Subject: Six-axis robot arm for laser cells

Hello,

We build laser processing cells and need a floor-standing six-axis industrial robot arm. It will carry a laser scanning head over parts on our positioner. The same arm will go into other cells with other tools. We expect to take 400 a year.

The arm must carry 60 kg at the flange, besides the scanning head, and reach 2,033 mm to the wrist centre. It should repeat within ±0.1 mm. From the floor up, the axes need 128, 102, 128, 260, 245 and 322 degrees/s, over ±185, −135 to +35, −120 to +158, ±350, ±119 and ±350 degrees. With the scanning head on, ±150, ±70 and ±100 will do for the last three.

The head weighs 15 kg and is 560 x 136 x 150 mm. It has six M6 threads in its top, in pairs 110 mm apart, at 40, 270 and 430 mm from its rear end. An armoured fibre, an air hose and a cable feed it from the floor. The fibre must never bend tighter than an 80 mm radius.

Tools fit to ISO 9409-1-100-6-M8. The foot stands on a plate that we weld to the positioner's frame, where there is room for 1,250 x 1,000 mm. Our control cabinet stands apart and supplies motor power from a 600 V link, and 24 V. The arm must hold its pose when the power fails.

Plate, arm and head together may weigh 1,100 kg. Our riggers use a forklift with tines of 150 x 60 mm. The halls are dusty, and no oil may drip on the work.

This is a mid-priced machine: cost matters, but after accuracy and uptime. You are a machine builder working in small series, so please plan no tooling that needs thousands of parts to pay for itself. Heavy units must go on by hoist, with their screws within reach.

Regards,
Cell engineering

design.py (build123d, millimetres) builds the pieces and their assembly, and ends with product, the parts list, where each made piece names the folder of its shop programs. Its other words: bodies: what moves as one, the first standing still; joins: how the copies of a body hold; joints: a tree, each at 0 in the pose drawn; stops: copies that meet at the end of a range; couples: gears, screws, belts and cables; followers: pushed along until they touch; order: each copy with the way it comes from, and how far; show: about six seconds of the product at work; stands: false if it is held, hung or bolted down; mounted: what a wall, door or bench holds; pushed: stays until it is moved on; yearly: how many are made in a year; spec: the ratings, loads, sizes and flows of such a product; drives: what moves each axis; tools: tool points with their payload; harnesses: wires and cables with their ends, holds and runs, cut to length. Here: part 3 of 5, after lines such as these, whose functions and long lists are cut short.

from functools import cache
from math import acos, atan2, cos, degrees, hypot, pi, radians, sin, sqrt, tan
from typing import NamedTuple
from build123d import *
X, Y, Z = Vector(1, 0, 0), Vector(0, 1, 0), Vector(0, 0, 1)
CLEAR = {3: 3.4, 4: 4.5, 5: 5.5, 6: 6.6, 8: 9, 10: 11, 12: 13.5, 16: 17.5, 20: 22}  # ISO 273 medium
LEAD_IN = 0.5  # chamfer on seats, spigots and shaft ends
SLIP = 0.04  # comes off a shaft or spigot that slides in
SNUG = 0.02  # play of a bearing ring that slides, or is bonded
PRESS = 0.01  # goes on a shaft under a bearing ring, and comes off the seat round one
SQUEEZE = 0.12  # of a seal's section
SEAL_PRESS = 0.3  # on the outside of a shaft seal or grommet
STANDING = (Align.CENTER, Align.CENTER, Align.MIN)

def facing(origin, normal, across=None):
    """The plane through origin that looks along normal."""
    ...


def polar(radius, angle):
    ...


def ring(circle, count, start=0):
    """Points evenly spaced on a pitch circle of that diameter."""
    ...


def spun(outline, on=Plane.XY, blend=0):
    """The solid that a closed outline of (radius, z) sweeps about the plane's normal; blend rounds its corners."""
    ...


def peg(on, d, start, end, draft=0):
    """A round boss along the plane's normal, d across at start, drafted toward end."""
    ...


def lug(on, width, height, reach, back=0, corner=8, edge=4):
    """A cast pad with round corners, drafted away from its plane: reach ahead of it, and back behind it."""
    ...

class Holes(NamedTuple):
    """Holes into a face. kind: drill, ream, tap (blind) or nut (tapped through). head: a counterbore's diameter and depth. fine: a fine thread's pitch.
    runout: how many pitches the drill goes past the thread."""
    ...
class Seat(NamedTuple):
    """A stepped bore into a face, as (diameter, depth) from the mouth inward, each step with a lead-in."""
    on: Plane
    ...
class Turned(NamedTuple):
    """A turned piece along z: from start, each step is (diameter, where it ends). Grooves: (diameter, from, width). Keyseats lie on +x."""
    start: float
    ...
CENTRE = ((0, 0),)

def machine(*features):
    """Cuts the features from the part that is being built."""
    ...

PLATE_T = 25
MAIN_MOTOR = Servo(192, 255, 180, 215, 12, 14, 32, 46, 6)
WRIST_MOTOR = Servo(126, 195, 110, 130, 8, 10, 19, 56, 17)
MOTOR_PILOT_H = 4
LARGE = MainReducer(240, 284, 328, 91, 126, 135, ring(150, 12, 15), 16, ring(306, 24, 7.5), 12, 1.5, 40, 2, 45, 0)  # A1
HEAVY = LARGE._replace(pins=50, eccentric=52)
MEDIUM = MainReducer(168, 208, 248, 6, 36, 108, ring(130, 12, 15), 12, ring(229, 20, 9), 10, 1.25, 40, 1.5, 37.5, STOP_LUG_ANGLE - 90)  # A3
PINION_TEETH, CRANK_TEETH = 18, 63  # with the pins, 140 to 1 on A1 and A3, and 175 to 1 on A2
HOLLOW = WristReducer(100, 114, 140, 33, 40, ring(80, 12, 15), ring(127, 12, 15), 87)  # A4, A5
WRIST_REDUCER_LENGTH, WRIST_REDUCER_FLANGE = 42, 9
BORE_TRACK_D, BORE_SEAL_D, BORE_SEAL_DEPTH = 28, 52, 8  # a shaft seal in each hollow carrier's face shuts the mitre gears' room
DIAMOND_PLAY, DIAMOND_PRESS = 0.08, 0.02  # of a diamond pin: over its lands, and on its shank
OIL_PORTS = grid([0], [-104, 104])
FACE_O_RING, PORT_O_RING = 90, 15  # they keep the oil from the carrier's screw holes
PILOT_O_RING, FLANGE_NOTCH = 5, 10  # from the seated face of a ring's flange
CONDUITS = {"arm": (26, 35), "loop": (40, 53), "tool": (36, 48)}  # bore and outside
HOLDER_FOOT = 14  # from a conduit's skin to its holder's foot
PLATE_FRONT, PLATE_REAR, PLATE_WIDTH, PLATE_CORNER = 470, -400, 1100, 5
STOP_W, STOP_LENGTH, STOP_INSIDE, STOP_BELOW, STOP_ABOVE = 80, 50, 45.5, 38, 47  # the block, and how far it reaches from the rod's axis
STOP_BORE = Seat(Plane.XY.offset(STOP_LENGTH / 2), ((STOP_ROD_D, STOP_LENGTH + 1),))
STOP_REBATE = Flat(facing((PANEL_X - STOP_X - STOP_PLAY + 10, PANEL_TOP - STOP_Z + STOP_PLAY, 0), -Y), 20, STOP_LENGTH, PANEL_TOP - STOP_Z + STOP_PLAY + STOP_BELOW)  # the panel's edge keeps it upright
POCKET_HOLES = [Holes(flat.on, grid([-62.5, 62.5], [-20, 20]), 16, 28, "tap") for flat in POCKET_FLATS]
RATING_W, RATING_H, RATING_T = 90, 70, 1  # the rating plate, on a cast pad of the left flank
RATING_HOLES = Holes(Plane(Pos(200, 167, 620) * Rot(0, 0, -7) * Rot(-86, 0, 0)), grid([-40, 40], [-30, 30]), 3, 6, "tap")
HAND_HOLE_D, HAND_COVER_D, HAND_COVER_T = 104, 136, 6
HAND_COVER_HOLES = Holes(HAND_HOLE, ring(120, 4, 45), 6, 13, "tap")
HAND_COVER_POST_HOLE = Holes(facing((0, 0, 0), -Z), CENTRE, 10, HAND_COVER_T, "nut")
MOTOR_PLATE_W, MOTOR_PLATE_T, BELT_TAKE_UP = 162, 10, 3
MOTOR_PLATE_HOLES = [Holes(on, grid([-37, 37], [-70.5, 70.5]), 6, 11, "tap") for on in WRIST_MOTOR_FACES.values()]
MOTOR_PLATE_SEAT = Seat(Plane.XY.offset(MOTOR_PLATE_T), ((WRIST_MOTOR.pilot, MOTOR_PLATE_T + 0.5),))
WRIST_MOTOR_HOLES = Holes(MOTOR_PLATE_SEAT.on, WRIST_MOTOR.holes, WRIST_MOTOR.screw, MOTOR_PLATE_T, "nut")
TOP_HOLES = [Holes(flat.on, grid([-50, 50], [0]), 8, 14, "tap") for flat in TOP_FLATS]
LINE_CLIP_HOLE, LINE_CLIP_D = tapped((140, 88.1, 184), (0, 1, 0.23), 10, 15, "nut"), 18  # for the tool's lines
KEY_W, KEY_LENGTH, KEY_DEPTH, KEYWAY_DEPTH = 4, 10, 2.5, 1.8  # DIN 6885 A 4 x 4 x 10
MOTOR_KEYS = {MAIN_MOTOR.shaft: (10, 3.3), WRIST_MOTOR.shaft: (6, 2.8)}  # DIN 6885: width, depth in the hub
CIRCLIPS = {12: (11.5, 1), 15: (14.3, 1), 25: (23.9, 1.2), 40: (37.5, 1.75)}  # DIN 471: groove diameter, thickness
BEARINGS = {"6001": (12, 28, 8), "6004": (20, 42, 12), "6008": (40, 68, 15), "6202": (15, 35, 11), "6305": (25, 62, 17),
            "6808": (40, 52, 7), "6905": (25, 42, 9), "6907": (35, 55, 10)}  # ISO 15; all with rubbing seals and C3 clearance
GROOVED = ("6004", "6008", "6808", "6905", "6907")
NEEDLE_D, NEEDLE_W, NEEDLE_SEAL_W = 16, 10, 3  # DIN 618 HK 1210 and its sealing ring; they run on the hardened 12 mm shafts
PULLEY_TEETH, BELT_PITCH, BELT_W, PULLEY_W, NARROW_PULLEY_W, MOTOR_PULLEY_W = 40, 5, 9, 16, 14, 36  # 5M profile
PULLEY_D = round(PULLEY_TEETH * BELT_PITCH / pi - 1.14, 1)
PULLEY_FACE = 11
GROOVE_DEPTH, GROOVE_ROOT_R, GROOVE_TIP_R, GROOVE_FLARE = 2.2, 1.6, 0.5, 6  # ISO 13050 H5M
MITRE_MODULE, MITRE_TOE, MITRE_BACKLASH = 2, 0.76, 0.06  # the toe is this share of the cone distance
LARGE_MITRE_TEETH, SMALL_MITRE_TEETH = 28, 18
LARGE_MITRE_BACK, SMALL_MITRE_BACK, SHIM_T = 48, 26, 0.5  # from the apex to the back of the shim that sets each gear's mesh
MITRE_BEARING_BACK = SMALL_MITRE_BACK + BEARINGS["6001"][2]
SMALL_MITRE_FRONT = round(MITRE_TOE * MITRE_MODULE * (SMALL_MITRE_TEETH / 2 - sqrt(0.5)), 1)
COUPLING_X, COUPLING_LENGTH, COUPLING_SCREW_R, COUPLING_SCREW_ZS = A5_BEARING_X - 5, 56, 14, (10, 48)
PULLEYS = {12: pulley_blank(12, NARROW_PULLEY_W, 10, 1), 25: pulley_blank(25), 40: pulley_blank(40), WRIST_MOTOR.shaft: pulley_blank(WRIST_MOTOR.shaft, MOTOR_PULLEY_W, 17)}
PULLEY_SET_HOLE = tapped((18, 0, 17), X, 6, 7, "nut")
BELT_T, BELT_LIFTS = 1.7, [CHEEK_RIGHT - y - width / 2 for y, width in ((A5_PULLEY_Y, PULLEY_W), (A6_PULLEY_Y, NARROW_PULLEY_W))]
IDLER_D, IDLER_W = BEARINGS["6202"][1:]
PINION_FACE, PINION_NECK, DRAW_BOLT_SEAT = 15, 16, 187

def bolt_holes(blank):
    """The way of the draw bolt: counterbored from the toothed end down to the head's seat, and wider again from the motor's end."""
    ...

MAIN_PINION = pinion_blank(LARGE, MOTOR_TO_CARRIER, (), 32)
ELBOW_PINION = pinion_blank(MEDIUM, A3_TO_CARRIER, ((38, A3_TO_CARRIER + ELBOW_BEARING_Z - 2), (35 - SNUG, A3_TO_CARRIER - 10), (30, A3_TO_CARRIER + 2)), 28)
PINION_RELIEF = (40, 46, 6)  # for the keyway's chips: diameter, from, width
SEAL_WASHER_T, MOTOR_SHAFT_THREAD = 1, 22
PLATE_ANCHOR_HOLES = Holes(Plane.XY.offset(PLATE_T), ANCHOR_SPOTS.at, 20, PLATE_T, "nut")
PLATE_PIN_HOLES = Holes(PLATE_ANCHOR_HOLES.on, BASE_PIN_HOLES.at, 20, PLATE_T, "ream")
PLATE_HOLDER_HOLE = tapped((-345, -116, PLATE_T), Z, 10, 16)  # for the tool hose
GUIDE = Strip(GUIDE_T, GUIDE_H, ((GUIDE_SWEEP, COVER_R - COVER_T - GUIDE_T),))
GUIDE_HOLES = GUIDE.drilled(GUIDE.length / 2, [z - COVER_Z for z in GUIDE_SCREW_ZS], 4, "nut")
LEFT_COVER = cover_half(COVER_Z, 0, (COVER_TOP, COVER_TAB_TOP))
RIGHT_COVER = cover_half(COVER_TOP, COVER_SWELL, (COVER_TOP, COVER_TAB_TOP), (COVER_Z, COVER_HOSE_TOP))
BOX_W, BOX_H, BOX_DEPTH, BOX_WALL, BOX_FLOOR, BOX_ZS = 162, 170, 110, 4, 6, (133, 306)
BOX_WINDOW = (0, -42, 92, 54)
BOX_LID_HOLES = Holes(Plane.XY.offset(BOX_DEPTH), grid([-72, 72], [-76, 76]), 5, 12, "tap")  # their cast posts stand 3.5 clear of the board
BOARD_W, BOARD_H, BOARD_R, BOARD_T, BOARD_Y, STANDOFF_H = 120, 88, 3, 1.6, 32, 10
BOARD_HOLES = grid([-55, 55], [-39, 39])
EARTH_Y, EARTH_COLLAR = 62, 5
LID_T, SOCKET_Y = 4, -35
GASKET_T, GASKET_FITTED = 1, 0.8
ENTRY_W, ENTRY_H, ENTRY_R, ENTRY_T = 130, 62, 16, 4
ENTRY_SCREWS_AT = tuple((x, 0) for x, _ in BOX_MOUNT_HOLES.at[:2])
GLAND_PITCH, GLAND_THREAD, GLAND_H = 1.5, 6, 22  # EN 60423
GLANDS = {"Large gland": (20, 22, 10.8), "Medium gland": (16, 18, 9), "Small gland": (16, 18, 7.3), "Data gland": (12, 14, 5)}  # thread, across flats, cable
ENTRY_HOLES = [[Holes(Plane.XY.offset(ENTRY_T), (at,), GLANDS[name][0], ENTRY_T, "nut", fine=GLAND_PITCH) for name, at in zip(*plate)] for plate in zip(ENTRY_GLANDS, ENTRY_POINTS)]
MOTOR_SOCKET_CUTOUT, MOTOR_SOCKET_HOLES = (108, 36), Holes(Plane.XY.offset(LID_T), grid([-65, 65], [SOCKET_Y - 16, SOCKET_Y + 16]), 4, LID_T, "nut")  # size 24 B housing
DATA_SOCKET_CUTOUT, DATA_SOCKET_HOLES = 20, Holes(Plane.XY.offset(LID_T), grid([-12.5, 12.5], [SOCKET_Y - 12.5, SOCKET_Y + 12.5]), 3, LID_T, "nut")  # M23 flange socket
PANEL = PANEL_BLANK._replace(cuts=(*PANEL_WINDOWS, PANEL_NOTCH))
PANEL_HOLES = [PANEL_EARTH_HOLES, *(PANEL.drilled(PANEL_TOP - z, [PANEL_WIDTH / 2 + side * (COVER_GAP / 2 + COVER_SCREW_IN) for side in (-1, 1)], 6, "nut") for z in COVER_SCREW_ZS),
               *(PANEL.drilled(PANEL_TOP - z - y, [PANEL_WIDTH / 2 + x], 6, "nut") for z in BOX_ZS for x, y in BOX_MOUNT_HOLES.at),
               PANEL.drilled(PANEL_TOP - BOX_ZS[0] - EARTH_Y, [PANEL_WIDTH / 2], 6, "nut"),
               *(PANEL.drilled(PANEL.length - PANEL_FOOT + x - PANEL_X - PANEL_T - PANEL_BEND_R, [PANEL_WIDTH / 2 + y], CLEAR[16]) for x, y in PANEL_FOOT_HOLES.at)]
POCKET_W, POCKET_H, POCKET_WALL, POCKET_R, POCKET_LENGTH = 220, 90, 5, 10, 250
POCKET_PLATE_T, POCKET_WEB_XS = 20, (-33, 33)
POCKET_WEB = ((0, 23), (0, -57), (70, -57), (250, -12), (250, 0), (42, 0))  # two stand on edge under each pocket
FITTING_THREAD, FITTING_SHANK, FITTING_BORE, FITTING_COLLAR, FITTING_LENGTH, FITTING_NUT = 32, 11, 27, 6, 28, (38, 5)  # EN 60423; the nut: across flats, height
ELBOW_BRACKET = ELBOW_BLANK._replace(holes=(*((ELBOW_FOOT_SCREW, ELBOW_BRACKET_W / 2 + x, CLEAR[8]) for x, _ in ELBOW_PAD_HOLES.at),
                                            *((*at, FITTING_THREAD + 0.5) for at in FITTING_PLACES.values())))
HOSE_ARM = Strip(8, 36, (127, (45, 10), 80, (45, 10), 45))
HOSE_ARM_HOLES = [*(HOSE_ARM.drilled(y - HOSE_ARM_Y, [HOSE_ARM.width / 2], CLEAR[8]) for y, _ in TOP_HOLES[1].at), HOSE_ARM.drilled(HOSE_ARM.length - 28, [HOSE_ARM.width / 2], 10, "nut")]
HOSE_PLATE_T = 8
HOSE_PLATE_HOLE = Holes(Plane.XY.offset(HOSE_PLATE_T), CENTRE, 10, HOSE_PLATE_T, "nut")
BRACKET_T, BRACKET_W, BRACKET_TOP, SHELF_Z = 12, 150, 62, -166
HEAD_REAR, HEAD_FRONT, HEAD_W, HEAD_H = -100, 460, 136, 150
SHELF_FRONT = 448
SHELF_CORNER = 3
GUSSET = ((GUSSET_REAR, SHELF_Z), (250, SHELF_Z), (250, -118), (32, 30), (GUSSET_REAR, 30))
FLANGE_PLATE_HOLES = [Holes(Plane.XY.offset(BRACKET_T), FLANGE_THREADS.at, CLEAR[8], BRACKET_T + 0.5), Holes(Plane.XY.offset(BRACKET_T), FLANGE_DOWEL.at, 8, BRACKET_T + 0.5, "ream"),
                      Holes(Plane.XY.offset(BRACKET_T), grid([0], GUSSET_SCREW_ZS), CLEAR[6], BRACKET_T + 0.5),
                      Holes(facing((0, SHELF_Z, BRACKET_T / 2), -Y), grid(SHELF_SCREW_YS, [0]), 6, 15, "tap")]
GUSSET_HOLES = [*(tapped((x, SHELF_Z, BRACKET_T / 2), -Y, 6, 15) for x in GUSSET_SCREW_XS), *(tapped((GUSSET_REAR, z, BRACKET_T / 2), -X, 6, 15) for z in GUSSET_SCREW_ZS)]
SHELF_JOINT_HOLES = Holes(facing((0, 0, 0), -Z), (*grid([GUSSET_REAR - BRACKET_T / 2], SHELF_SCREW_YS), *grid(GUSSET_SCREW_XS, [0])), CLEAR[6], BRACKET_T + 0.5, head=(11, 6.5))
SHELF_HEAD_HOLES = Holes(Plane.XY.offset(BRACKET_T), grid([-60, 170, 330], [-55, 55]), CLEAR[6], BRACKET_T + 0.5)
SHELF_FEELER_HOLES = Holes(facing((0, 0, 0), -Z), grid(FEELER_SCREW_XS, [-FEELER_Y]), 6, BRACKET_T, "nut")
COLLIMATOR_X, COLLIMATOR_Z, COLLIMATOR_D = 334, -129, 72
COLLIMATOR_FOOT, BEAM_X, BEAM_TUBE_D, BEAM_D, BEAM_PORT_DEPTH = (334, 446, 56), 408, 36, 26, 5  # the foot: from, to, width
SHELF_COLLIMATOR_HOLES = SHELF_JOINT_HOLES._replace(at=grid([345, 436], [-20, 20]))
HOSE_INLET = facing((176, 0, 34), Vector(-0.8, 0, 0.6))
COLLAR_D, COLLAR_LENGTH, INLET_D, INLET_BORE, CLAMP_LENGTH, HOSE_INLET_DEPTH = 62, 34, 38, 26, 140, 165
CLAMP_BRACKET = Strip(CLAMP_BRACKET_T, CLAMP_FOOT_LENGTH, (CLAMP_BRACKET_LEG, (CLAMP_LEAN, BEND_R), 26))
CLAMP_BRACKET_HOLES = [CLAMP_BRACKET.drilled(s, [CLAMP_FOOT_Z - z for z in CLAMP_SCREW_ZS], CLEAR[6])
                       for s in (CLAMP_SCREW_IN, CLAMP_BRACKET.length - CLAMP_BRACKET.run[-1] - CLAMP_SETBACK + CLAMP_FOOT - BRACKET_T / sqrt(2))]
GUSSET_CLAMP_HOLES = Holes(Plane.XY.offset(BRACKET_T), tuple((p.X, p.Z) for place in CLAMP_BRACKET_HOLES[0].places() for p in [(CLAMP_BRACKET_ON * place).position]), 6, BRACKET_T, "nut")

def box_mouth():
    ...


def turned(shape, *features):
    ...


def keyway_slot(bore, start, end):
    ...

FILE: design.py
def groove_flank():
    """One side of the pulley's groove on +x: the root's centre, both ends of the flank, the tip's centre, and where the tip meets the rim."""
    root, out, aside = Vector(PULLEY_D / 2 - GROOVE_DEPTH + GROOVE_ROOT_R, 0), Vector(polar(1, GROOVE_FLARE)), Vector(polar(1, 90 + GROOVE_FLARE))
    beside = root + aside * (GROOVE_ROOT_R + GROOVE_TIP_R)
    flank = sqrt(beside.dot(out) ** 2 + (PULLEY_D / 2 - GROOVE_TIP_R) ** 2 - beside.length ** 2) - beside.dot(out)
    tip = beside + out * flank
    return root, root + aside * GROOVE_ROOT_R, tip - aside * GROOVE_TIP_R, tip, tip.normalized() * (PULLEY_D / 2)


def pulley(bore, *features):
    blank, (root, foot, top, tip, rim) = PULLEYS[bore], groove_flank()
    with BuildSketch() as groove:
        with BuildLine():
            RadiusArc(root - X * GROOVE_ROOT_R, foot, GROOVE_ROOT_R)
            Line(foot, top)
            RadiusArc(top, rim, -GROOVE_TIP_R)
            Polyline(rim, rim + X, (rim.X + 1, 0))
            mirror(about=Plane.XZ)
        make_face()
    with BuildPart() as wheel:
        add(turned(blank, *features))
        with BuildSketch(Plane.XY.offset(blank.outside[2][1])):
            with PolarLocations(0, PULLEY_TEETH):
                add(groove.sketch)
        extrude(amount=-PULLEY_FACE, mode=Mode.SUBTRACT)
        add(keyway_slot(bore, blank.start, blank.end), mode=Mode.SUBTRACT)
    return wheel.part


def make_motor_pulley():
    return pulley(WRIST_MOTOR.shaft, PULLEY_SET_HOLE)


def make_pulley_40():
    return pulley(40)


def make_pulley_25():
    return pulley(25)


def make_pulley_12():
    return pulley(12)


def half_tooth(module, teeth, radius, backlash):
    """Half the angle that an involute tooth of 20 degrees takes up at that radius."""
    pitch, pressure = module * teeth / 2, radians(20)
    roll = acos(min(pitch * cos(pressure) / radius, 1))
    return degrees(pi / 2 / teeth - backlash / 4 / pitch + tan(pressure) - pressure - tan(roll) + roll)


SPUR_BACKLASH = 0.1


def spur_outline(module, teeth):
    """A spur gear with a tooth on +x."""
    root, tip = module * (teeth / 2 - 1.25), module * (teeth / 2 + 1)
    foot = max(root, module * teeth / 2 * cos(radians(20)))
    flank = [(r, half_tooth(module, teeth, r, SPUR_BACKLASH)) for r in (foot, 0.6 * foot + 0.4 * tip, tip)]
    edges = []
    for a in (360 * k / teeth for k in range(teeth)):
        for side in (-1, 1):
            edges.append(Edge.make_three_point_arc(*(polar(r, a + side * half) for r, half in flank)))
            if foot > root:
                edges.append(Edge.make_line(*(polar(r, a + side * flank[0][1]) for r in (root, foot))))
        edges.append(Edge.make_three_point_arc(*(polar(tip, a + side * flank[2][1]) for side in (-1, 0, 1))))
        edges.append(Edge.make_three_point_arc(*(polar(root, a + 180 / teeth + side * (180 / teeth - flank[0][1])) for side in (-1, 0, 1))))
    outline = Face(Wire.combine(edges)[0])
    return outline if outline.normal_at().Z > 0 else -outline


def pinion(blank, gear):
    teeth_from = blank.end - PINION_FACE
    d, start, width = PINION_RELIEF
    with BuildPart() as shaft:
        with Locations((0, 0, blank.start)):
            Cylinder(30, teeth_from - blank.start, align=STANDING)
        extrude(Pos(0, 0, teeth_from) * spur_outline(gear.module, PINION_TEETH), amount=blank.end - teeth_from)
        add(turned(blank, *bolt_holes(blank)), mode=Mode.INTERSECT)
        add([peg(Plane.XY, d, start, start + width), keyway_slot(MAIN_MOTOR.shaft, blank.start, start + 1)], mode=Mode.SUBTRACT)
    return shaft.part


def make_main_pinion():
    return pinion(MAIN_PINION, LARGE)


def make_elbow_pinion():
    return pinion(ELBOW_PINION, MEDIUM)


# ---------------------------------------------------------------- Bought mitre gears; their ground zerol teeth are drawn straight

def mitre_rim(teeth):
    """(radius, z from the apex) of a mitre gear's face cone and back cone."""
    r, lift = MITRE_MODULE * teeth / 2, MITRE_MODULE * sqrt(0.5)
    front = round(MITRE_TOE * (r - lift), 1)
    return [((r + lift) * front / (r - lift), front), (r + lift, r - lift), (r - 2.5 * lift, r + 2.5 * lift)]


def mitre_flank(teeth):
    """Root, middle and tip of one flank of the gap on +x, on the back cone."""
    r, virtual = MITRE_MODULE * teeth / 2, teeth * sqrt(2)
    points = []
    for height in (-1.2, -0.1, 1.2):
        radius = MITRE_MODULE * (virtual / 2 + height)
        out, aside = polar(radius, 180 / virtual - half_tooth(MITRE_MODULE, virtual, radius, MITRE_BACKLASH))
        lift = (out - r * sqrt(2)) * sqrt(0.5)
        points.append(Vector(r + lift, aside, r - lift))
    return points


def mitre_bore(d, front, back):
    """It is a press fit on a shaft of that size."""
    r = d / 2 - 1.5 * PRESS
    return [(r, front), (r, back - SHIM_T - LEAD_IN), (r + LEAD_IN, back - SHIM_T)]


# Outside and bore, as (radius, z from the apex). The large gear houses the A6 shaft's bearing
LARGE_MITRE = ([*mitre_rim(LARGE_MITRE_TEETH), (22, 34), (22, 41), (17, 41), (17, LARGE_MITRE_BACK - SHIM_T)],
               [(18, mitre_rim(LARGE_MITRE_TEETH)[0][1]), (18, SMALL_MITRE_BACK), (14 + LEAD_IN, SMALL_MITRE_BACK), (14 + SNUG / 2, SMALL_MITRE_BACK + LEAD_IN),
                (14 + SNUG / 2, MITRE_BEARING_BACK), *mitre_bore(25, MITRE_BEARING_BACK, LARGE_MITRE_BACK)])
SMALL_MITRE = ([*mitre_rim(SMALL_MITRE_TEETH), (12, 24), (12, SMALL_MITRE_BACK - SHIM_T)], mitre_bore(12, SMALL_MITRE_FRONT, SMALL_MITRE_BACK))


def mitre(teeth, outside, bore):
    left = mitre_flank(teeth)
    right = [Vector(p.X, -p.Y, p.Z) for p in left]
    ends = [Wire([Edge.make_three_point_arc(*(p * f for p in left)), Edge.make_line(left[2] * f, right[2] * f),
                  Edge.make_three_point_arc(*(p * f for p in right[::-1])), Edge.make_line(right[0] * f, left[0] * f)]) for f in (0.55, 1.05)]
    with BuildPart() as gear:
        with BuildSketch(Plane.XZ):
            Polygon(*outside, *bore[::-1], align=None)
        revolve(axis=Axis.Z)
        with PolarLocations(0, teeth):
            add(Solid.make_loft(ends, ruled=True), mode=Mode.SUBTRACT)
        add(keyway_slot(2 * bore[-2][0], 0, outside[-1][1]), mode=Mode.SUBTRACT)
    return gear.part


def make_large_mitre_gear():
    return mitre(LARGE_MITRE_TEETH, *LARGE_MITRE)


def make_small_mitre_gear():
    return mitre(SMALL_MITRE_TEETH, *SMALL_MITRE)


# ---------------------------------------------------------------- Sheet and plate

CUT_R = 3  # in the corners of windows and notches


def openings(strip):
    """The faces of its cuts."""
    with BuildSketch() as flat:
        for points in strip.cuts:
            Polygon(*points, align=None)
        if strip.cuts:
            fillet(flat.vertices(), CUT_R)
    return flat.faces() if strip.cuts else []


def bent(strip, *features):
    faces = openings(strip)
    with BuildPart() as sheet:
        for _, length, place, angle, radius in strip.stages():
            with BuildSketch(Plane(place * Plane.YZ.location)):
                Rectangle(strip.width, strip.t, align=Align.MIN)
            if angle:
                revolve(axis=Axis((0, 0, strip.centre(angle, radius)), -Y if angle > 0 else Y).located(place), revolution_arc=abs(angle))
            else:
                extrude(amount=length)
        for s, y, d in strip.holes:
            with Locations(strip.at(s) * Pos(0, y)):
                Cylinder(d / 2, 4 * strip.t, mode=Mode.SUBTRACT)
        for face in faces:
            box = face.bounding_box()
            s, deep = (box.max.X, box.max.X / 2) if box.min.X < 0 else (face.center().X, 2 * strip.t)  # a notch at the start runs on through the bends
            extrude(strip.at(s) * Pos(-s, 0) * face, amount=deep, both=True, mode=Mode.SUBTRACT)
        if features:
            machine(*features)
    return sheet.part


def make_left_base_cover():
    return bent(LEFT_COVER)


def make_right_base_cover():
    return bent(RIGHT_COVER)


def make_cable_guide():
    return bent(GUIDE, GUIDE_HOLES)


def make_connector_panel():
    return bent(PANEL, *PANEL_HOLES)


def make_elbow_bracket():
    return bent(ELBOW_BRACKET)


def make_hose_arm():
    return bent(HOSE_ARM, *HOSE_ARM_HOLES)


def make_clamp_bracket():
    return bent(CLAMP_BRACKET, *CLAMP_BRACKET_HOLES)


def plate(outline, t, *features):
    with BuildPart() as piece:
        extrude(outline, amount=t, dir=Z)
        if features:
            machine(*features)
    return piece.part


def rounded_outline(length, width, radius, centre=(0, 0), holes=(), d=0):
    with BuildSketch() as outline:
        with Locations(centre):
            RectangleRounded(length, width, radius)
        if holes:
            with Locations(*holes):
                Circle(d / 2, mode=Mode.SUBTRACT)
    return outline.sketch

def floor_plate_outline():
    return rounded_outline(PLATE_FRONT - PLATE_REAR, PLATE_WIDTH, PLATE_CORNER, ((PLATE_FRONT + PLATE_REAR) / 2, 0))


def make_floor_plate():
    """It is welded to the cell's frame, which belongs to the positioner."""
    return plate(floor_plate_outline(), PLATE_T, PLATE_ANCHOR_HOLES, PLATE_PIN_HOLES, PLATE_HOLDER_HOLE)


def lid_outline(for_motors):
    with BuildSketch() as outline:
        add(rounded_outline(BOX_W, BOX_H, 9, holes=BOX_LID_HOLES.at, d=CLEAR[5]))
        with Locations((0, SOCKET_Y)):
            if for_motors:
                RectangleRounded(*MOTOR_SOCKET_CUTOUT, 2, mode=Mode.SUBTRACT)
            else:
                Circle(DATA_SOCKET_CUTOUT / 2, mode=Mode.SUBTRACT)
    return outline.sketch


def make_motor_box_lid():
    return plate(lid_outline(True), LID_T, MOTOR_SOCKET_HOLES)


def make_data_box_lid():
    return plate(lid_outline(False), LID_T, DATA_SOCKET_HOLES)


def gasket_outline():
    with BuildSketch() as outline:
        add(rounded_outline(BOX_W, BOX_H, 9, holes=BOX_LID_HOLES.at, d=CLEAR[5]))
        add(box_mouth(), mode=Mode.SUBTRACT)
    return outline.sketch


def make_lid_gasket():
    return plate(gasket_outline(), GASKET_T)


def entry_outline():
    return rounded_outline(ENTRY_W, ENTRY_H, ENTRY_R, holes=ENTRY_SCREWS_AT, d=CLEAR[6])


def make_motor_cable_entry():
    return plate(entry_outline(), ENTRY_T, *ENTRY_HOLES[0])


def make_data_cable_entry():
    return plate(entry_outline(), ENTRY_T, *ENTRY_HOLES[1])


def entry_gasket_outline():
    with BuildSketch() as outline:
        add(entry_outline())
        RectangleRounded(*BOX_WINDOW[2:], 6, mode=Mode.SUBTRACT)
    return outline.sketch


def make_entry_gasket():
    return plate(entry_gasket_outline(), GASKET_T)


def make_trailing_stop():
    with BuildPart() as block:
        with Locations((STOP_INSIDE - STOP_W / 2, (STOP_ABOVE - STOP_BELOW) / 2)):
            Box(STOP_W, STOP_ABOVE + STOP_BELOW, STOP_LENGTH)
        machine(STOP_REBATE, STOP_BORE)
    return block.part


def motor_plate_outline():
    with BuildSketch() as outline:
        RectangleRounded(WRIST_MOTOR.square, MOTOR_PLATE_W, 20)
        Circle(WRIST_MOTOR.pilot / 2 - 1, mode=Mode.SUBTRACT)
        with Locations(*MOTOR_PLATE_HOLES[0].at):
            SlotCenterToCenter(2 * BELT_TAKE_UP, 7.5, mode=Mode.SUBTRACT)
    return outline.sketch


def make_motor_plate():
    return plate(motor_plate_outline(), MOTOR_PLATE_T, MOTOR_PLATE_SEAT, WRIST_MOTOR_HOLES)


def hand_cover_outline():
    with BuildSketch() as outline:
        Circle(HAND_COVER_D / 2)
        with Locations(*HAND_COVER_HOLES.at):
            Circle(CLEAR[6] / 2, mode=Mode.SUBTRACT)
    return outline.sketch


def make_hand_hole_cover():
    return plate(hand_cover_outline(), HAND_COVER_T, HAND_COVER_POST_HOLE)


def hand_gasket_outline():
    with BuildSketch() as outline:
        add(hand_cover_outline())
        Circle(HAND_HOLE_D / 2, mode=Mode.SUBTRACT)
    return outline.sketch


def make_hand_hole_gasket():
    return plate(hand_gasket_outline(), GASKET_T)


def rating_outline():
    return rounded_outline(RATING_W, RATING_H, 3, holes=RATING_HOLES.at, d=CLEAR[3])


def make_rating_plate():
    return plate(rating_outline(), RATING_T)


def make_fork_pocket():
    with BuildPart() as tube:
        with BuildSketch(Plane.YZ):
            RectangleRounded(POCKET_W, POCKET_H, POCKET_R)
            RectangleRounded(POCKET_W - 2 * POCKET_WALL, POCKET_H - 2 * POCKET_WALL, POCKET_R - POCKET_WALL, mode=Mode.SUBTRACT)
        extrude(amount=POCKET_LENGTH / 2, both=True)
    return tube.part


def pocket_plate_outline():
    return rounded_outline(172, 84, 6, holes=POCKET_HOLES[0].at, d=CLEAR[16])


def make_pocket_plate():
    return plate(pocket_plate_outline(), POCKET_PLATE_T)


def pocket_web_outline():
    return cornered_outline(POCKET_WEB)


def make_pocket_web():
    return plate(pocket_web_outline(), POCKET_PLATE_T)


def hose_plate_outline():
    return rounded_outline(140, 60, 6, holes=TOP_HOLES[0].at, d=CLEAR[8])


def make_hose_plate():
    """A spare mount for a conduit holder, on the rear pad."""
    return plate(hose_plate_outline(), HOSE_PLATE_T, HOSE_PLATE_HOLE)


def flange_plate_outline():
    return rounded_outline(BRACKET_W, BRACKET_TOP - SHELF_Z, 2, (0, (BRACKET_TOP + SHELF_Z) / 2))


def make_flange_plate():
    return plate(flange_plate_outline(), BRACKET_T, *FLANGE_PLATE_HOLES)


def shelf_outline():
    return rounded_outline(SHELF_FRONT - HEAD_REAR, BRACKET_W, SHELF_CORNER, ((SHELF_FRONT + HEAD_REAR) / 2, 0), [(BEAM_X, 0)], BEAM_TUBE_D + 4)


def make_head_shelf():
    return plate(shelf_outline(), BRACKET_T, SHELF_JOINT_HOLES, SHELF_COLLIMATOR_HOLES, SHELF_HEAD_HOLES, SHELF_FEELER_HOLES)


def cornered_outline(corners):
    with BuildSketch() as outline:
        Polygon(*corners, align=None)
        fillet(outline.vertices(), 3)
    return outline.sketch


def make_gusset():
    return plate(cornered_outline(GUSSET), BRACKET_T, *GUSSET_HOLES, GUSSET_CLAMP_HOLES)


def make_resolver_board():
    return plate(rounded_outline(BOARD_W, BOARD_H, BOARD_R, holes=BOARD_HOLES, d=3.2), BOARD_T)


# ---------------------------------------------------------------- Bought units: motors and reducers

def sleeve(inner, outer, start, end):
    return spun([(inner / 2, start), (outer / 2, start), (outer / 2, end), (inner / 2, end)])


def o_ring(d, z):
    with BuildPart() as seal:
        with Locations((0, 0, z)):
            Torus(d / 2, 1.5)
    return seal.part


def lip_seal(inner, outer, start, end):
    """A shaft seal, open toward +z."""
    a, b = inner / 2, outer / 2
    lip = a - SQUEEZE * min(b - a, 10)
    return spun([(a + 1, start), (b, start), (b, end), (b - 2, end), (b - 2, start + 2), (a + 3, start + 2), (a + 2, end - 1), (lip, end - 1), (lip, end - 3)])


def motor_zones(m):
    """From and to, behind the flange face, of the stator, the brake and the resolver."""
    return [(-round(m.length * a), -round(m.length * b)) for a, b in ((0.55, 0.1), (0.74, 0.6), (0.93, 0.82))]


def motor_sockets(m):
    """The places of the power socket and of the resolver socket."""
    top = m.square / 2 - 3
    return [facing((x, top, -round(m.length * back)), Y).location for x, back in ((16, 0.58), (-16, 0.74))]


def motor_housing(m):
    body, bore, rear = m.square - 6, m.circle - 4.5 * m.screw, motor_zones(m)[2][1]
    with BuildPart() as housing:
        with BuildSketch():
            Rectangle(m.square, m.square)
            Circle(0.65 * m.square, mode=Mode.INTERSECT)
            with Locations(*m.holes):
                Circle(CLEAR[m.screw] / 2, mode=Mode.SUBTRACT)
        extrude(amount=-m.flange)
        Cylinder((m.pilot - SLIP) / 2, MOTOR_PILOT_H, align=STANDING)
        with BuildSketch(Plane.XY.offset(-m.flange)) as section:
            Rectangle(body, body)
            chamfer(section.vertices(), body * 0.2)
            with Locations(*ring(m.circle + m.screw, 4, 45)):
                Circle(1.5 * m.screw, mode=Mode.SUBTRACT)
        extrude(amount=rear + m.flange)
        # Seams between the stator's shell and its two end shields
        for z in (-m.flange - 12, motor_zones(m)[0][0] + 18):
            with BuildSketch(Plane.XY.offset(z)):
                Rectangle(m.square, m.square)
                add(offset(section.sketch_local, -0.8, mode=Mode.PRIVATE), mode=Mode.SUBTRACT)
            extrude(amount=-1.2, mode=Mode.SUBTRACT)
        with BuildSketch(Plane.XY.offset(rear)) as cap:
            RegularPolygon(body * 0.44, 8, major_radius=False, rotation=22.5)
            fillet(cap.vertices(), 12)
        extrude(amount=-m.length - rear, taper=8)
        fillet(housing.edges().group_by(Axis.Z)[0], 4)
        add(peg(Plane.XY, body / 6, -m.length, -m.length - 5, 10))
        with Locations(*((x, y, rear) for x, y in ring(body * 1.02, 4, 26))):
            add(peg(Plane.XY, m.screw * 0.7, 0, -5) - hexagon(m.screw / 3, -5, -2))
        add([peg(Plane.XY, bore, -m.flange, rear + 8), peg(Plane.XY, 64, rear, 5 - m.length), peg(Plane.XY, m.shaft + 6.1, 5, rear)], mode=Mode.SUBTRACT)
        add([peg(Plane(place), 20, 0, -8) for place in motor_sockets(m)], mode=Mode.SUBTRACT)
    return housing.part


def motor_rotor(m):
    (a, b), (c, d), (e, f) = motor_zones(m)
    r, core, (width, depth) = m.shaft / 2 + 3, m.square / 4 - 0.5, MOTOR_KEYS[m.shaft]
    tip = (m.shaft - SLIP) / 2
    with BuildPart() as rotor:
        add(spun([(0, e), (r, e), (r, c + 4), (r + 8, c + 4), (r + 8, d), (r, d), (r, a), (core, a), (core, b), (r, b), (r, m.collar), (tip, m.collar),
                  (tip, m.shaft_length - LEAD_IN), (tip - LEAD_IN, m.shaft_length), (0, m.shaft_length)]))
        with Locations((m.shaft / 2, 0, m.collar + 4)):
            Box(2 * depth - 0.6, width, 28, align=STANDING)
        if m is MAIN_MOTOR:
            machine(Holes(Plane.XY.offset(m.shaft_length), CENTRE, 8, MOTOR_SHAFT_THREAD))
    return rotor.part


def motor_parts(m):
    """Housing, stator, brake, resolver and rotor."""
    stator, brake, resolver = motor_zones(m)
    bore = m.circle - 4.5 * m.screw
    return motor_housing(m), sleeve(m.square / 2, bore, *stator), sleeve(m.shaft + 23, bore, *brake), sleeve(m.shaft + 7, 56, *resolver), motor_rotor(m)


def pin_circle(g):
    """Radius of the ring's circle of pins, and of one pin."""
    return g.carrier / 2 + 2, round(g.carrier / 44, 1)


def crank_circle(g):
    return g.module * (PINION_TEETH + CRANK_TEETH)


DISCS_FROM, HOLD_FLANGE = 44, 24  # the discs lie between the carrier's end plate and its hold flange


def disc_width(g):
    return (g.length - HOLD_FLANGE - DISCS_FROM - 2) / 2


def reducer_ring(g):
    (circle, pin), front = pin_circle(g), min(g.flange_from, 10)
    a, b = DISCS_FROM - 2, g.length - HOLD_FLANGE + 2
    with BuildPart() as case:
        add([sleeve(g.carrier + 20, g.body - SLIP, front, g.length), sleeve(g.carrier + 20, g.flange, g.flange_from, g.flange_to)])
        with BuildSketch(Plane.XY.offset(a)):
            Circle(g.carrier / 2 + 10)
            Circle(circle, mode=Mode.SUBTRACT)
            with PolarLocations(circle, g.pins):
                Circle(pin)
        extrude(amount=b - a)
        with BuildSketch(Plane.XY.offset(g.flange_from)):
            with PolarLocations(hypot(*g.ring_holes[0]), len(g.ring_holes), 180 / len(g.ring_holes)):
                Circle(0.75 * g.ring_screw + 1.5)
                Rectangle(20, g.ring_screw, align=(Align.MIN, Align.CENTER))
        extrude(amount=g.ring_screw + 1, mode=Mode.SUBTRACT)
        machine(Holes(Plane.XY.offset(g.flange_to), g.ring_holes, CLEAR[g.ring_screw], g.flange_to - g.flange_from), g.dowel_hole(Plane.XY.offset(g.flange_to)))
        add(sleeve(g.body - 4.8, g.body, g.flange_to + PILOT_O_RING - 2, g.flange_to + PILOT_O_RING + 2), mode=Mode.SUBTRACT)
        # Zeroing notches
        for rim, z, length in ((g.body, 69, 12), (g.flange, g.flange_to - FLANGE_NOTCH, 12)):
            with Locations(Rot(0, 0, g.notch) * Pos(rim / 2, 0, z) * Rot(0, 0, 45)):
                Box(3, 3, length, mode=Mode.SUBTRACT)
        with Locations(Rot(0, 0, g.notch) * Pos(g.body / 2 - 5, 0, front) * Rot(45, 0, 0)):
            Box(8, 3, 3, mode=Mode.SUBTRACT)
    return case.part


def reducer_carrier(g):
    circle, _ = pin_circle(g)
    with BuildPart() as carrier:
        add([sleeve(54, g.carrier - SLIP, 0, 22), sleeve(36, g.carrier - 16, 22, DISCS_FROM - 1), sleeve(36, g.carrier - 16, g.length - HOLD_FLANGE, g.length)])
        with Locations(*((x, y, DISCS_FROM - 1) for x, y in ring(1.48 * circle, 6, 30))):
            Cylinder(circle / 10, g.length - HOLD_FLANGE - DISCS_FROM + 1, align=STANDING)
        face, ports = facing((0, 0, 0), -Z), OIL_PORTS if g in (LARGE, HEAVY) else ()
        machine(Holes(face, g.carrier_holes, g.carrier_screw, 26), Holes(Plane.XY.offset(g.length), ring(crank_circle(g), 3), 22.1, g.length - 29),
                Holes(face, ports, 6, DISCS_FROM))
        add([Pos(x, y) * sleeve(d - 4, d + 4, 0, 2.4) for d, places in ((FACE_O_RING, CENTRE), (PORT_O_RING, ports)) for x, y in places], mode=Mode.SUBTRACT)
    return carrier.part


def reducer_crank(g):
    with BuildPart() as crank:
        add(peg(Plane.XY, 22, 29.1, g.length + 2))
        with Locations((g.throw, 0, DISCS_FROM), (-g.throw, 0, DISCS_FROM + disc_width(g) + 1)):
            Cylinder(g.eccentric / 2, disc_width(g), align=STANDING)
        extrude(Pos(0, 0, g.length + 2) * spur_outline(g.module, CRANK_TEETH), amount=13)
    return crank.part


def reducer_disc(g):
    circle, pin = pin_circle(g)
    points, count = [], 12 * (g.pins - 1)
    for t in (2 * pi * k / count for k in range(count + 1)):
        lean = t + atan2(sin((1 - g.pins) * t), circle / g.throw / g.pins - cos((1 - g.pins) * t))
        points.append(tuple(circle * f(t) - g.throw * f(g.pins * t) - (pin + 0.15) * f(lean) for f in (cos, sin)))
    with BuildPart() as disc:
        with BuildSketch():
            make_face([Edge.make_three_point_arc(*points[k:k + 3]) for k in range(0, count, 2)])
            Circle(20, mode=Mode.SUBTRACT)
            with PolarLocations(crank_circle(g) / 2, 6):
                Circle(g.eccentric / 2 + 0.05, mode=Mode.SUBTRACT)
            with PolarLocations(0.74 * circle, 6, 30):
                Circle(circle / 10 + g.throw + 0.5, mode=Mode.SUBTRACT)
        extrude(amount=disc_width(g))
    return disc.part


def main_bearing(g):
    """An angular-contact ball bearing, drawn as one ring."""
    return sleeve(g.carrier - 15.9, g.carrier + 20, 0.05, 20)


def wrist_ring(g):
    with BuildPart() as case:
        add([sleeve(g.carrier + 6, g.body - SLIP, 5, WRIST_REDUCER_LENGTH), sleeve(g.carrier + 6, g.flange - SLIP, g.flange_from, g.flange_from + WRIST_REDUCER_FLANGE),
             sleeve(g.carrier + 1, g.body - 1, 22, WRIST_REDUCER_LENGTH)])
        machine(Holes(Plane.XY.offset(g.flange_from + WRIST_REDUCER_FLANGE), g.ring_holes, CLEAR[5], WRIST_REDUCER_FLANGE))
    return case.part


def wrist_carrier(g):
    end = WRIST_REDUCER_LENGTH - 1
    with BuildPart() as carrier:
        Cylinder((g.carrier - SLIP) / 2, end, align=STANDING)
        if g is HOLLOW:
            machine(Holes(Plane.XY.offset(end), CENTRE, g.bore + 10.1, end), Holes(Plane.XY.offset(end), g.carrier_holes, CLEAR[6], end, head=(11, 6)))
            machine(Seat(facing((0, 0, 0), -Z), ((BORE_SEAL_D, BORE_SEAL_DEPTH),)))
        else:
            machine(Holes(Plane.XY.offset(end), CENTRE, g.bore + 10.1, end - 5), Holes(facing((0, 0, 0), -Z), g.carrier_holes, 6, 14))
        add(peg(Plane.XY, g.bore + 16.2, 21.95, 32.05), mode=Mode.SUBTRACT)
    return carrier.part


def wrist_input(g):
    with BuildPart() as shaft:
        add([sleeve(g.bore, g.bore + 10, BORE_SEAL_DEPTH + 2, WRIST_REDUCER_LENGTH), sleeve(g.bore, g.bore + 16, 22, 32)])
        add(keyway_slot(g.bore, 0, WRIST_REDUCER_LENGTH), mode=Mode.SUBTRACT)
    return shaft.part


def wrist_reducer_parts(g):
    """Ring, output bearing, seal, carrier and input shaft."""
    return wrist_ring(g), sleeve(g.carrier + 0.06, g.carrier + 6, 10, 22), sleeve(g.carrier - 6 * SQUEEZE, g.carrier + 6, 5, 9), wrist_carrier(g), wrist_input(g)


# ---------------------------------------------------------------- Bought standard parts

SOCKET_HEADS = {3: (5.5, 2.5), 4: (7, 3), 5: (8.5, 4), 6: (10, 5), 8: (13, 6), 10: (16, 8), 12: (18, 10), 16: (24, 14)}  # ISO 4762: head, key
HEXAGON_HEADS = {16: (24, 10), 20: (30, 12.5)}  # ISO 4017: across flats, height
# Socket cap screws are of class 12.9, the others 10.9. Every screw and stud is set with threadlocker, but for the earth studs
SCREWS = {"Anchor bolt": ("ISO4017", 20, 50), "Pocket bolt": ("ISO4017", 16, 40), "Large ring screw": ("ISO4762", 12, 45), "Large carrier screw": ("ISO4762", 16, 45),
          "Elbow ring screw": ("ISO4762", 10, 40), "Elbow carrier screw": ("ISO4762", 12, 50), "Main motor screw": ("ISO4762", 12, 30),
          "Wrist motor screw": ("ISO4762", 8, 25), "Lantern screw": ("ISO4762", 6, 16), "Wrist screw": ("ISO4762", 8, 60), "Wrist ring screw": ("ISO4762", 5, 20),
          "Wrist carrier screw": ("ISO4762", 6, 45), "Flange screw": ("ISO4762", 6, 30), "Trunnion screw": ("ISO4762", 5, 16), "Cap screw": ("ISO4762", 4, 10),
          "Belt cover screw": ("ISO4762", 5, 16), "Panel screw": ("ISO4762", 16, 30), "Cover screw": ("ISO7380", 6, 8), "Guide screw": ("ISO7380", 4, 6),
          "Seam screw": ("ISO7380", 4, 8), "Hand cover screw": ("ISO7380", 6, 16), "Short idler screw": ("ISO7380", 6, 25), "Long idler screw": ("ISO7380", 6, 50),
          "Box screw": ("ISO4762", 6, 12), "Lid screw": ("ISO4762", 5, 12), "Board screw": ("ISO4762", 3, 6), "Motor socket screw": ("ISO4762", 4, 8),
          "Data socket screw": ("ISO4762", 3, 6), "Bracket screw": ("ISO7380", 8, 20), "Pad screw": ("ISO4762", 8, 20), "Tool screw": ("ISO4762", 8, 25),
          "Gusset screw": ("ISO4762", 6, 25), "Shelf screw": ("ISO4762", 6, 16), "Head screw": ("ISO4762", 6, 20), "Feeler screw": ("ISO7380", 6, 30),
          "Belt motor screw": ("ISO4762", 8, 18), "Motor plate screw": ("ISO4762", 6, 20), "Entry screw": ("ISO4762", 6, 20), "Draw bolt": ("ISO4762", 8, 160),
          "Clamp screw": ("ISO4762", 6, 16), "Rating plate screw": ("ISO7380", 3, 6)}
WASHER_T, HEAVY_WASHER_T = 1.6, 6


def stud(d, length):
    return spun([(0, 0), (d / 2, 0), (d / 2, 0.6 - length), (d / 2 - 0.6, -length), (0, -length)])


def hexagon(flats, start, end):
    return Solid.extrude(Face(Wire.make_polygon([(x, y, start) for x, y in ring(flats / cos(pi / 6), 6)])), Z * (end - start))


@cache
def screw(name):
    standard, d, length = SCREWS[name]
    with BuildPart() as piece:
        if standard == "ISO4017":
            flats, high = HEXAGON_HEADS[d]
            add(hexagon(flats, 0, high))
            add(spun([(0, 0), (flats * 0.6, 0), (flats * 0.6, high * 0.8), (flats * 0.48, high), (0, high)]), mode=Mode.INTERSECT)
        elif standard == "ISO7380":
            high = 0.55 * d
            with BuildSketch(Plane.XZ):
                with BuildLine():
                    Polyline((0.42 * d, high), (0, high), (0, 0), (0.875 * d, 0), (0.875 * d, 0.08 * d))
                    ThreePointArc((0.875 * d, 0.08 * d), (0.7 * d, 0.35 * d), (0.42 * d, high))
                make_face()
            revolve(axis=Axis.Z)
            add(hexagon(round(0.63 * d), 0.2 * d, high), mode=Mode.SUBTRACT)
        else:
            head, key = SOCKET_HEADS[d]
            add(spun([(0, 0), (head / 2, 0), (head / 2, 0.9 * d), (head / 2 - 0.09 * d, d), (0, d)]))
            add(hexagon(key, 0.45 * d, d), mode=Mode.SUBTRACT)
        add(stud(d, length))
    return piece.part


def set_screw(d, length):
    with BuildPart() as piece:
        add(stud(d, length))
        add(hexagon(d / 2, -0.4 * d, 0), mode=Mode.SUBTRACT)
    return piece.part


def make_lock_nut():
    with BuildPart() as nut:
        add(hexagon(16, 0, 5))
        Hole(5)
    return nut.part


def dowel(d, length):
    return spun([(0, 0), (0.4 * d, 0), (d / 2, d / 10), (d / 2, length - d / 10), (0.4 * d, length), (0, length)])


def diamond_pin(d, length, shank):
    """Above its round shank it has two narrow lands and gives about 0.25 each way along x, so that it only clocks what another pin or a pilot has located."""
    with BuildPart() as pin:
        with BuildSketch():
            Circle(d / 2 + 1)
        extrude(amount=shank)
        with BuildSketch(Plane.XY.offset(shank)):
            Polygon((0.36 * d, 0), (0, 0.62 * d), (-0.36 * d, 0), (0, -0.62 * d), align=None)
            Circle((d - DIAMOND_PLAY) / 2, mode=Mode.INTERSECT)
        extrude(amount=length - shank)
        add(dowel(d + DIAMOND_PRESS, length), mode=Mode.INTERSECT)
    return pin.part


def make_key():
    with BuildPart() as key:
        with BuildSketch(Plane.XY.offset(-KEY_DEPTH)):
            SlotOverall(KEY_LENGTH, KEY_W)
        extrude(amount=KEY_W)
    return key.part


@cache
def split_ring(inner, outer, t):
    with BuildPart() as clip:
        add(sleeve(inner, outer, 0, t))
        with Locations((-inner / 2, 0)):
            Box(outer - inner + 2, 2, 3 * t, mode=Mode.SUBTRACT)
    return clip.part


def circlip(d):
    return split_ring(CIRCLIPS[d][0], 1.1 * d + 2.5, CIRCLIPS[d][1])


def raceway(size, play=0):
    """The groove in which the balls hold one ring to the other; the other bearings are drawn without it."""
    d, outer, width = BEARINGS[size]
    r, depth = (d + 0.32 * (outer - d)) / 2 + play, 0.05 * (outer - d)
    return [(r, width / 2 + 2 * depth), (r - depth, width / 2), (r, width / 2 - 2 * depth)] if size in GROOVED else []


@cache
def inner_ring(size):
    d, outer, width = BEARINGS[size]
    r = (d + 0.32 * (outer - d)) / 2
    return spun([(r, 0), (d / 2, 0), (d / 2, width), (r, width), *raceway(size)])


@cache
def outer_ring(size):
    """With its balls and shields."""
    d, outer, width = BEARINGS[size]
    a, b = (d + 0.32 * (outer - d)) / 2 + 0.05, (outer - 0.32 * (outer - d)) / 2
    return spun([(a, 0.3), (b, 0.3), (b, 0), (outer / 2, 0), (outer / 2, width), (b, width), (b, width - 0.3), (a, width - 0.3), *raceway(size, 0.05)])


def make_needle_seal():
    r, lip = NEEDLE_D / 2, 6 - 2 * SQUEEZE
    return spun([(6.3, 0), (r, 0), (r, NEEDLE_SEAL_W), (7, NEEDLE_SEAL_W), (7, 1.5), (6.3, 2.5), (lip, 2.5), (lip, 1.5)])


def wrap(wheels):
    """The face inside a line that runs anticlockwise round wheels (x, y, radius); a wheel of negative radius lies outside it."""
    pairs, edges = list(zip(wheels, [*wheels[1:], wheels[0]])), []
    normals = [degrees(atan2(b[1] - a[1], b[0] - a[0]) - acos((a[2] - b[2]) / hypot(b[0] - a[0], b[1] - a[1]))) for a, b in pairs]
    for k, ((*centre, r), (*ahead, r_ahead)) in enumerate(pairs):
        arc = (normals[k] - normals[k - 1]) % (360 if r > 0 else -360)
        rim = [Vector(*centre) + polar(r, normals[k] - share * arc) for share in (1, 0.5, 0)]
        edges += [Edge.make_three_point_arc(*rim), Edge.make_line(rim[-1], Vector(*ahead) + polar(r_ahead, normals[k]))]
    return Face(Wire(edges))


@cache
def belt(centres, *idlers):
    """Its back, from the pulley at the origin along x; without its teeth."""
    with BuildPart() as band:
        with BuildSketch():
            for t, mode in ((BELT_T, Mode.ADD), (0, Mode.SUBTRACT)):
                add(wrap([*((x, 0, PULLEY_D / 2 + t) for x in (0, centres)), *((*at, t - BELT_T - IDLER_D / 2) for at in idlers)]), mode=mode)
        extrude(amount=BELT_W / 2, both=True)
    return band.part


def make_pulley_spacer():
    with BuildPart() as spacer:
        add(sleeve(WRIST_MOTOR.shaft, 30, 0, MOTOR_PLATE_T))
        add(keyway_slot(WRIST_MOTOR.shaft, 0, MOTOR_PLATE_T), mode=Mode.SUBTRACT)
    return spacer.part


def make_coupling():
    """Two clamp hubs and a steel bellows, which takes up the arm's growth in the warm."""
    hub, end = 20, 40
    with BuildPart() as piece:
        add(turned(Turned(0, ((40, COUPLING_LENGTH),), ((WRIST_MOTOR.shaft - SLIP, hub), (30, end), (12, COUPLING_LENGTH)), tuple((33, z + 1, 2) for z in range(hub, end, 4)))))
        add([keyway_slot(WRIST_MOTOR.shaft, 0, hub), keyway_slot(12, end, COUPLING_LENGTH)], mode=Mode.SUBTRACT)
        for start, length in ((0, hub), (end, COUPLING_LENGTH - end)):
            with Locations((0, 0, start)):
                Box(22, 1.5, length, align=(Align.MAX, Align.CENTER, Align.MIN), mode=Mode.SUBTRACT)
        for on in (facing((-COUPLING_SCREW_R, 5, z), Y) for z in COUPLING_SCREW_ZS):
            add(peg(on, 9, 0, 20), mode=Mode.SUBTRACT)
            add([peg(on, 4, 0, -10), peg(on, 7, 0, 4)])
            add(on * hexagon(3, 1.5, 4), mode=Mode.SUBTRACT)
    return piece.part


def buffer(d, high, thread):
    with BuildPart() as piece:
        Cylinder(d / 2, high, align=STANDING)
        fillet(piece.edges().sort_by(Axis.Z)[-1], 2)
        add(stud(thread, thread + 1))
    return piece.part


def make_oil_plug():
    with BuildPart() as plug:
        add([stud(10, 10), peg(Plane.XY, 14, 0, 3), hexagon(10, 3, 9)])
    return plug.part


def cartridge(length):
    """A gauge cartridge with its sprung pin and cap. The pin's tip is at the origin."""
    with BuildPart() as piece:
        add([spun([(0, 0), (1.5, 1.5), (1.5, 3), (4, 3), (4, length), (0, length)]), hexagon(11, length, length + 4), peg(Plane.XY, 10, length + 4, length + 15)])
    return piece.part


def grommet(bore, hole):
    """With no bore, a blanking plug."""
    r = hole / 2 + SEAL_PRESS
    return spun([(bore / 2, -6), (r - 1, -6), (r, -4), (r, 0), (r + 4, 0), (r + 4, 3), (r + 2, 6), (bore / 2, 6)])


@cache
def gland(name):
    """Body and cap nut, with the seal and the contact spring closed on the cable."""
    d, flats, cable = GLANDS[name]
    with BuildPart() as piece:
        Cylinder(flats / 2 - 0.5, GLAND_H, align=STANDING)
        fillet(piece.edges().sort_by(Axis.Z)[-1], 3)
        add([stud(d, GLAND_THREAD), hexagon(flats, 0, 4), hexagon(flats, 9, GLAND_H - 5)])
        Hole(cable / 2)
    return piece.part


def holder_height(size):
    return CONDUITS[size][1] / 2 + HOLDER_FOOT


@cache
def holder(size):
    """A hinged conduit holder on an M10 stud; the conduit runs along x."""
    d, high, wall = CONDUITS[size][1], holder_height(size), 4 if size == "loop" else 6
    with BuildPart() as piece:
        with BuildSketch(Plane.YZ):
            Rectangle(24, high, align=(Align.CENTER, Align.MIN))
            with Locations((0, high)):
                Circle(d / 2 + wall)
                with Locations((0, d / 2 + wall + 2)):
                    RectangleRounded(16, 12, 3)
                Circle(d / 2, mode=Mode.SUBTRACT)
        extrude(amount=13, both=True)
        add(stud(10, 12))
    return piece.part


def make_line_clip():
    """A hinged clamp on an M10 stud; the lines run along x."""
    high = LINE_CLIP_D / 2 + HOLDER_FOOT
    with BuildPart() as clip:
        add([hexagon(14, 0, HOLDER_FOOT - 2), stud(10, 12), facing((0, 0, high), X) * sleeve(LINE_CLIP_D, LINE_CLIP_D + 9, -10, 10)])
    return clip.part


def conduit_fitting(size):
    """The conduit ends in its socket, under a cap nut; the lines go on through its shank."""
    d = CONDUITS[size][1]
    with BuildPart() as piece:
        Cylinder(d / 2 + 4, FITTING_LENGTH, align=STANDING)
        fillet(piece.edges().sort_by(Axis.Z)[-1], 2)
        add([hexagon(d + 9, 0, FITTING_COLLAR), stud(FITTING_THREAD, FITTING_SHANK)])
        add(peg(Plane.XY, d + 12, -FITTING_SHANK, FITTING_LENGTH), mode=Mode.INTERSECT)
        with Locations((0, 0, FITTING_LENGTH)):
            CounterBoreHole(FITTING_BORE / 2, d / 2, FITTING_LENGTH - 2)
    return piece.part


def make_fitting_nut():
    flats, high = FITTING_NUT
    with BuildPart() as nut:
        add(hexagon(flats, 0, high))
        Hole(FITTING_THREAD / 2)
    return nut.part


SHORT_POST, LINK_POST, LONG_POST = 35, 105, 135


def post(length):
    with BuildPart() as piece:
        add([hexagon(17, 0, length), stud(10, 12)])
        machine(Holes(Plane.XY.offset(length), CENTRE, 10, 16))
    return piece.part


def make_standoff():
    with BuildPart() as piece:
        add([hexagon(5.5, 0, STANDOFF_H), stud(3, 5)])
        machine(Holes(Plane.XY.offset(STANDOFF_H), CENTRE, 3, 6))
    return piece.part

def make_earth_stud():
    """With its toothed lock washer and nut; the lug lies on the collar."""
    with BuildPart() as piece:
        add([stud(6, 12), hexagon(13, 0, EARTH_COLLAR), peg(Plane.XY, 6, EARTH_COLLAR, 17), peg(Plane.XY, 11, EARTH_COLLAR + 1, EARTH_COLLAR + 2),
             hexagon(10, EARTH_COLLAR + 2, EARTH_COLLAR + 7)])
    return piece.part


HOSE_GUIDE_HIGH, HOSE_GUIDE_BORE, HOSE_GUIDE_TILT = 60, 62, 33
BOW_HIGH, BOW_GAP, BOW_SPAN, BOW_WALL = 44, 60, 150, 11


def make_hose_bow():
    """A long eye, in which the tool hose slides along x and leans to either side as the elbow turns."""
    with BuildPart() as bow:
        with BuildSketch(Plane.YZ):
            with Locations((0, BOW_HIGH)):
                SlotOverall(BOW_SPAN + 2 * BOW_WALL, BOW_GAP + 2 * BOW_WALL)
                SlotOverall(BOW_SPAN, BOW_GAP, mode=Mode.SUBTRACT)
        extrude(amount=13, both=True)
        fillet(bow.faces().filter_by(Axis.X).edges(), 4)
        add([hexagon(19, 0, 8), stud(10, 12)])
    return bow.part


def make_hose_guide():
    """A ring with trumpet mouths, in which the tool hose slides along x."""
    a = HOSE_GUIDE_BORE / 2
    with BuildPart() as guide:
        add(spun([(a + 14, -55), (54, -55), (54, -28), (46, -22), (46, -12), (57, -12), (57, 12), (48, 12), (48, 24), (58, 28), (58, 46), (44, 62), (40, 72), (46, 78), (46, 104),
                  (a + 9, 104), (a, 45), (a, 0)], facing((0, 0, HOSE_GUIDE_HIGH), X, Z), 2))
        add([hexagon(19, 0, 10), stud(10, 14)])
        add([lug(facing((x, 0, HOSE_GUIDE_HIGH + 52), Z), 16, 18, 20, corner=3, edge=2) for x in (0, 37)])  # the ears that close its two bands
    return guide.part


SOCKET_HIGH, SOCKET_NOSE = 22, 26


def make_motor_connector():
    """An angled M23 socket that swivels; its mouth looks along x."""
    with BuildPart() as socket:
        Cylinder(12.5, SOCKET_HIGH + 14, align=STANDING)
        fillet(socket.edges().sort_by(Axis.Z)[-1], 2)
        add([peg(facing((0, 0, SOCKET_HIGH), X), 23, 0, SOCKET_NOSE), stud(20, 7)])
    return socket.part


SOCKET_BACK = -14


def make_motor_socket():
    """A size 24 B bulkhead housing with six modules, one for each motor."""
    with BuildPart() as socket:
        extrude(rounded_outline(142, 44, 4, (0, SOCKET_Y), MOTOR_SOCKET_HOLES.at, CLEAR[4]), amount=4)
        with BuildSketch(Plane((0, SOCKET_Y, 4))):
            RectangleRounded(120, 43, 4)
            RectangleRounded(112, 36, 2, mode=Mode.SUBTRACT)
        extrude(amount=24)
        with Locations((0, SOCKET_Y, SOCKET_BACK)):
            with GridLocations(17, 0, 6, 1):
                Box(16, 34, 36, align=STANDING)
    return socket.part


def make_data_socket():
    with BuildPart() as socket:
        extrude(rounded_outline(32, 32, 3, (0, SOCKET_Y), DATA_SOCKET_HOLES.at, CLEAR[3]), amount=3)
        add(spun([(0, SOCKET_BACK), (9.8, SOCKET_BACK), (9.8, 0), (11.5, 0), (11.5, 20), (9.5, 20), (9.5, 8), (0, 8)], Plane((0, SOCKET_Y, 0))))
    return socket.part


HEAD_TOP = SHELF_Z - BRACKET_T
HEAD_FACE = facing((HEAD_FRONT, 0, HEAD_TOP - HEAD_H / 2), X)


def make_scanner():
    """Mirror housing with its lens below, the waist with four capped unions, and the focusing module."""
    with BuildPart() as head:
        for start, end, less in ((HEAD_REAR, 60, 0), (60, 130, 24), (130, HEAD_FRONT - 46, 0), (HEAD_FRONT - 46, HEAD_FRONT - 43, 5), (HEAD_FRONT - 43, HEAD_FRONT - 6, 0)):
            with BuildSketch(HEAD_FACE.offset(start - HEAD_FRONT)):
                RectangleRounded(HEAD_W - less, HEAD_H - less, 5)
            extrude(amount=end - start)
        bottom = HEAD_TOP - HEAD_H
        add(spun([(0, 0), (56, 0), (56, 8), (48, 8), (48, 2), (0, 2)], facing((-20, 0, bottom), -Z)))
        add(lug(facing((215, 0, bottom), -Z), 130, 116, 8, edge=0))
        add([peg(facing((x, 0, bottom + z), -Y), 16, 50, 76) for x, z in ((80, 35), (110, 55), (80, 85), (110, 115))])
        # A capped service socket on the right, and the two knurled screws of the cover glass's drawer
        add(spun([(0, 0), (20, 0), (20, 4), (15, 4), (15, 9), (0, 9)], facing((240, -HEAD_W / 2, bottom + 45), -Y)))
        add([peg(facing((x, 44, bottom), -Z), 14, 0, 16) for x in (165, 265)])
        top = Plane.XY.offset(HEAD_TOP)
        machine(Holes(top, SHELF_HEAD_HOLES.at, 6, 12), Holes(top, ((BEAM_X, 0),), BEAM_D, 20, head=(BEAM_TUBE_D + 1, BEAM_PORT_DEPTH + 0.5)))
    return head.part


def make_scanner_front():
    with BuildPart() as front:
        with BuildSketch(HEAD_FACE):
            RectangleRounded(HEAD_W, HEAD_H, 5)
            Circle(5, mode=Mode.SUBTRACT)
        extrude(amount=-6)
    return front.part


def make_collimator():
    """It takes the fibre, and turns the beam down into the scanner."""
    r, (rear, front, width) = COLLIMATOR_D / 2, COLLIMATOR_FOOT
    axis, sole = facing((0, 0, COLLIMATOR_Z), X), facing((BEAM_X, 0, SHELF_Z), -Z)
    with BuildPart() as piece:
        add(spun([(0, COLLIMATOR_X), (27, COLLIMATOR_X), (27, 365), (31, 365), (31, 395), (r, 395), (r, HEAD_FRONT - 4), (r - 6, HEAD_FRONT + 2), (0, HEAD_FRONT + 2)], axis))
        # The seam of the mirror's cap, and its adjusting knob
        add(axis * sleeve(COLLIMATOR_D - 3, COLLIMATOR_D + 1, front + 2, front + 4), mode=Mode.SUBTRACT)
        add(peg(facing((front - 8, 0, COLLIMATOR_Z), Vector(0, *polar(1, 62))), 14, r - 4, r + 10))
        union, neck = -CLAMP_LENGTH - 2, INLET_D / 2
        add(spun([(0, union), (neck + 3, union), (neck + 3, union - 24), (neck, union - 30), (neck, union - 116), (0, union - 116)], HOSE_INLET, 2))
        with BuildSketch(Plane(((rear + front) / 2, 0, SHELF_Z))):
            RectangleRounded(front - rear, width, 5)
        extrude(amount=COLLIMATOR_Z - SHELF_Z)
        add(peg(sole, BEAM_TUBE_D, 0, BRACKET_T + BEAM_PORT_DEPTH))
        machine(Holes(HOSE_INLET, CENTRE, INLET_BORE, HOSE_INLET_DEPTH), Holes(facing((0, 0, SHELF_Z), -Z), SHELF_COLLIMATOR_HOLES.at, 6, 12),
                Holes(sole.offset(BRACKET_T + BEAM_PORT_DEPTH), CENTRE, BEAM_D, 60))
    return piece.part
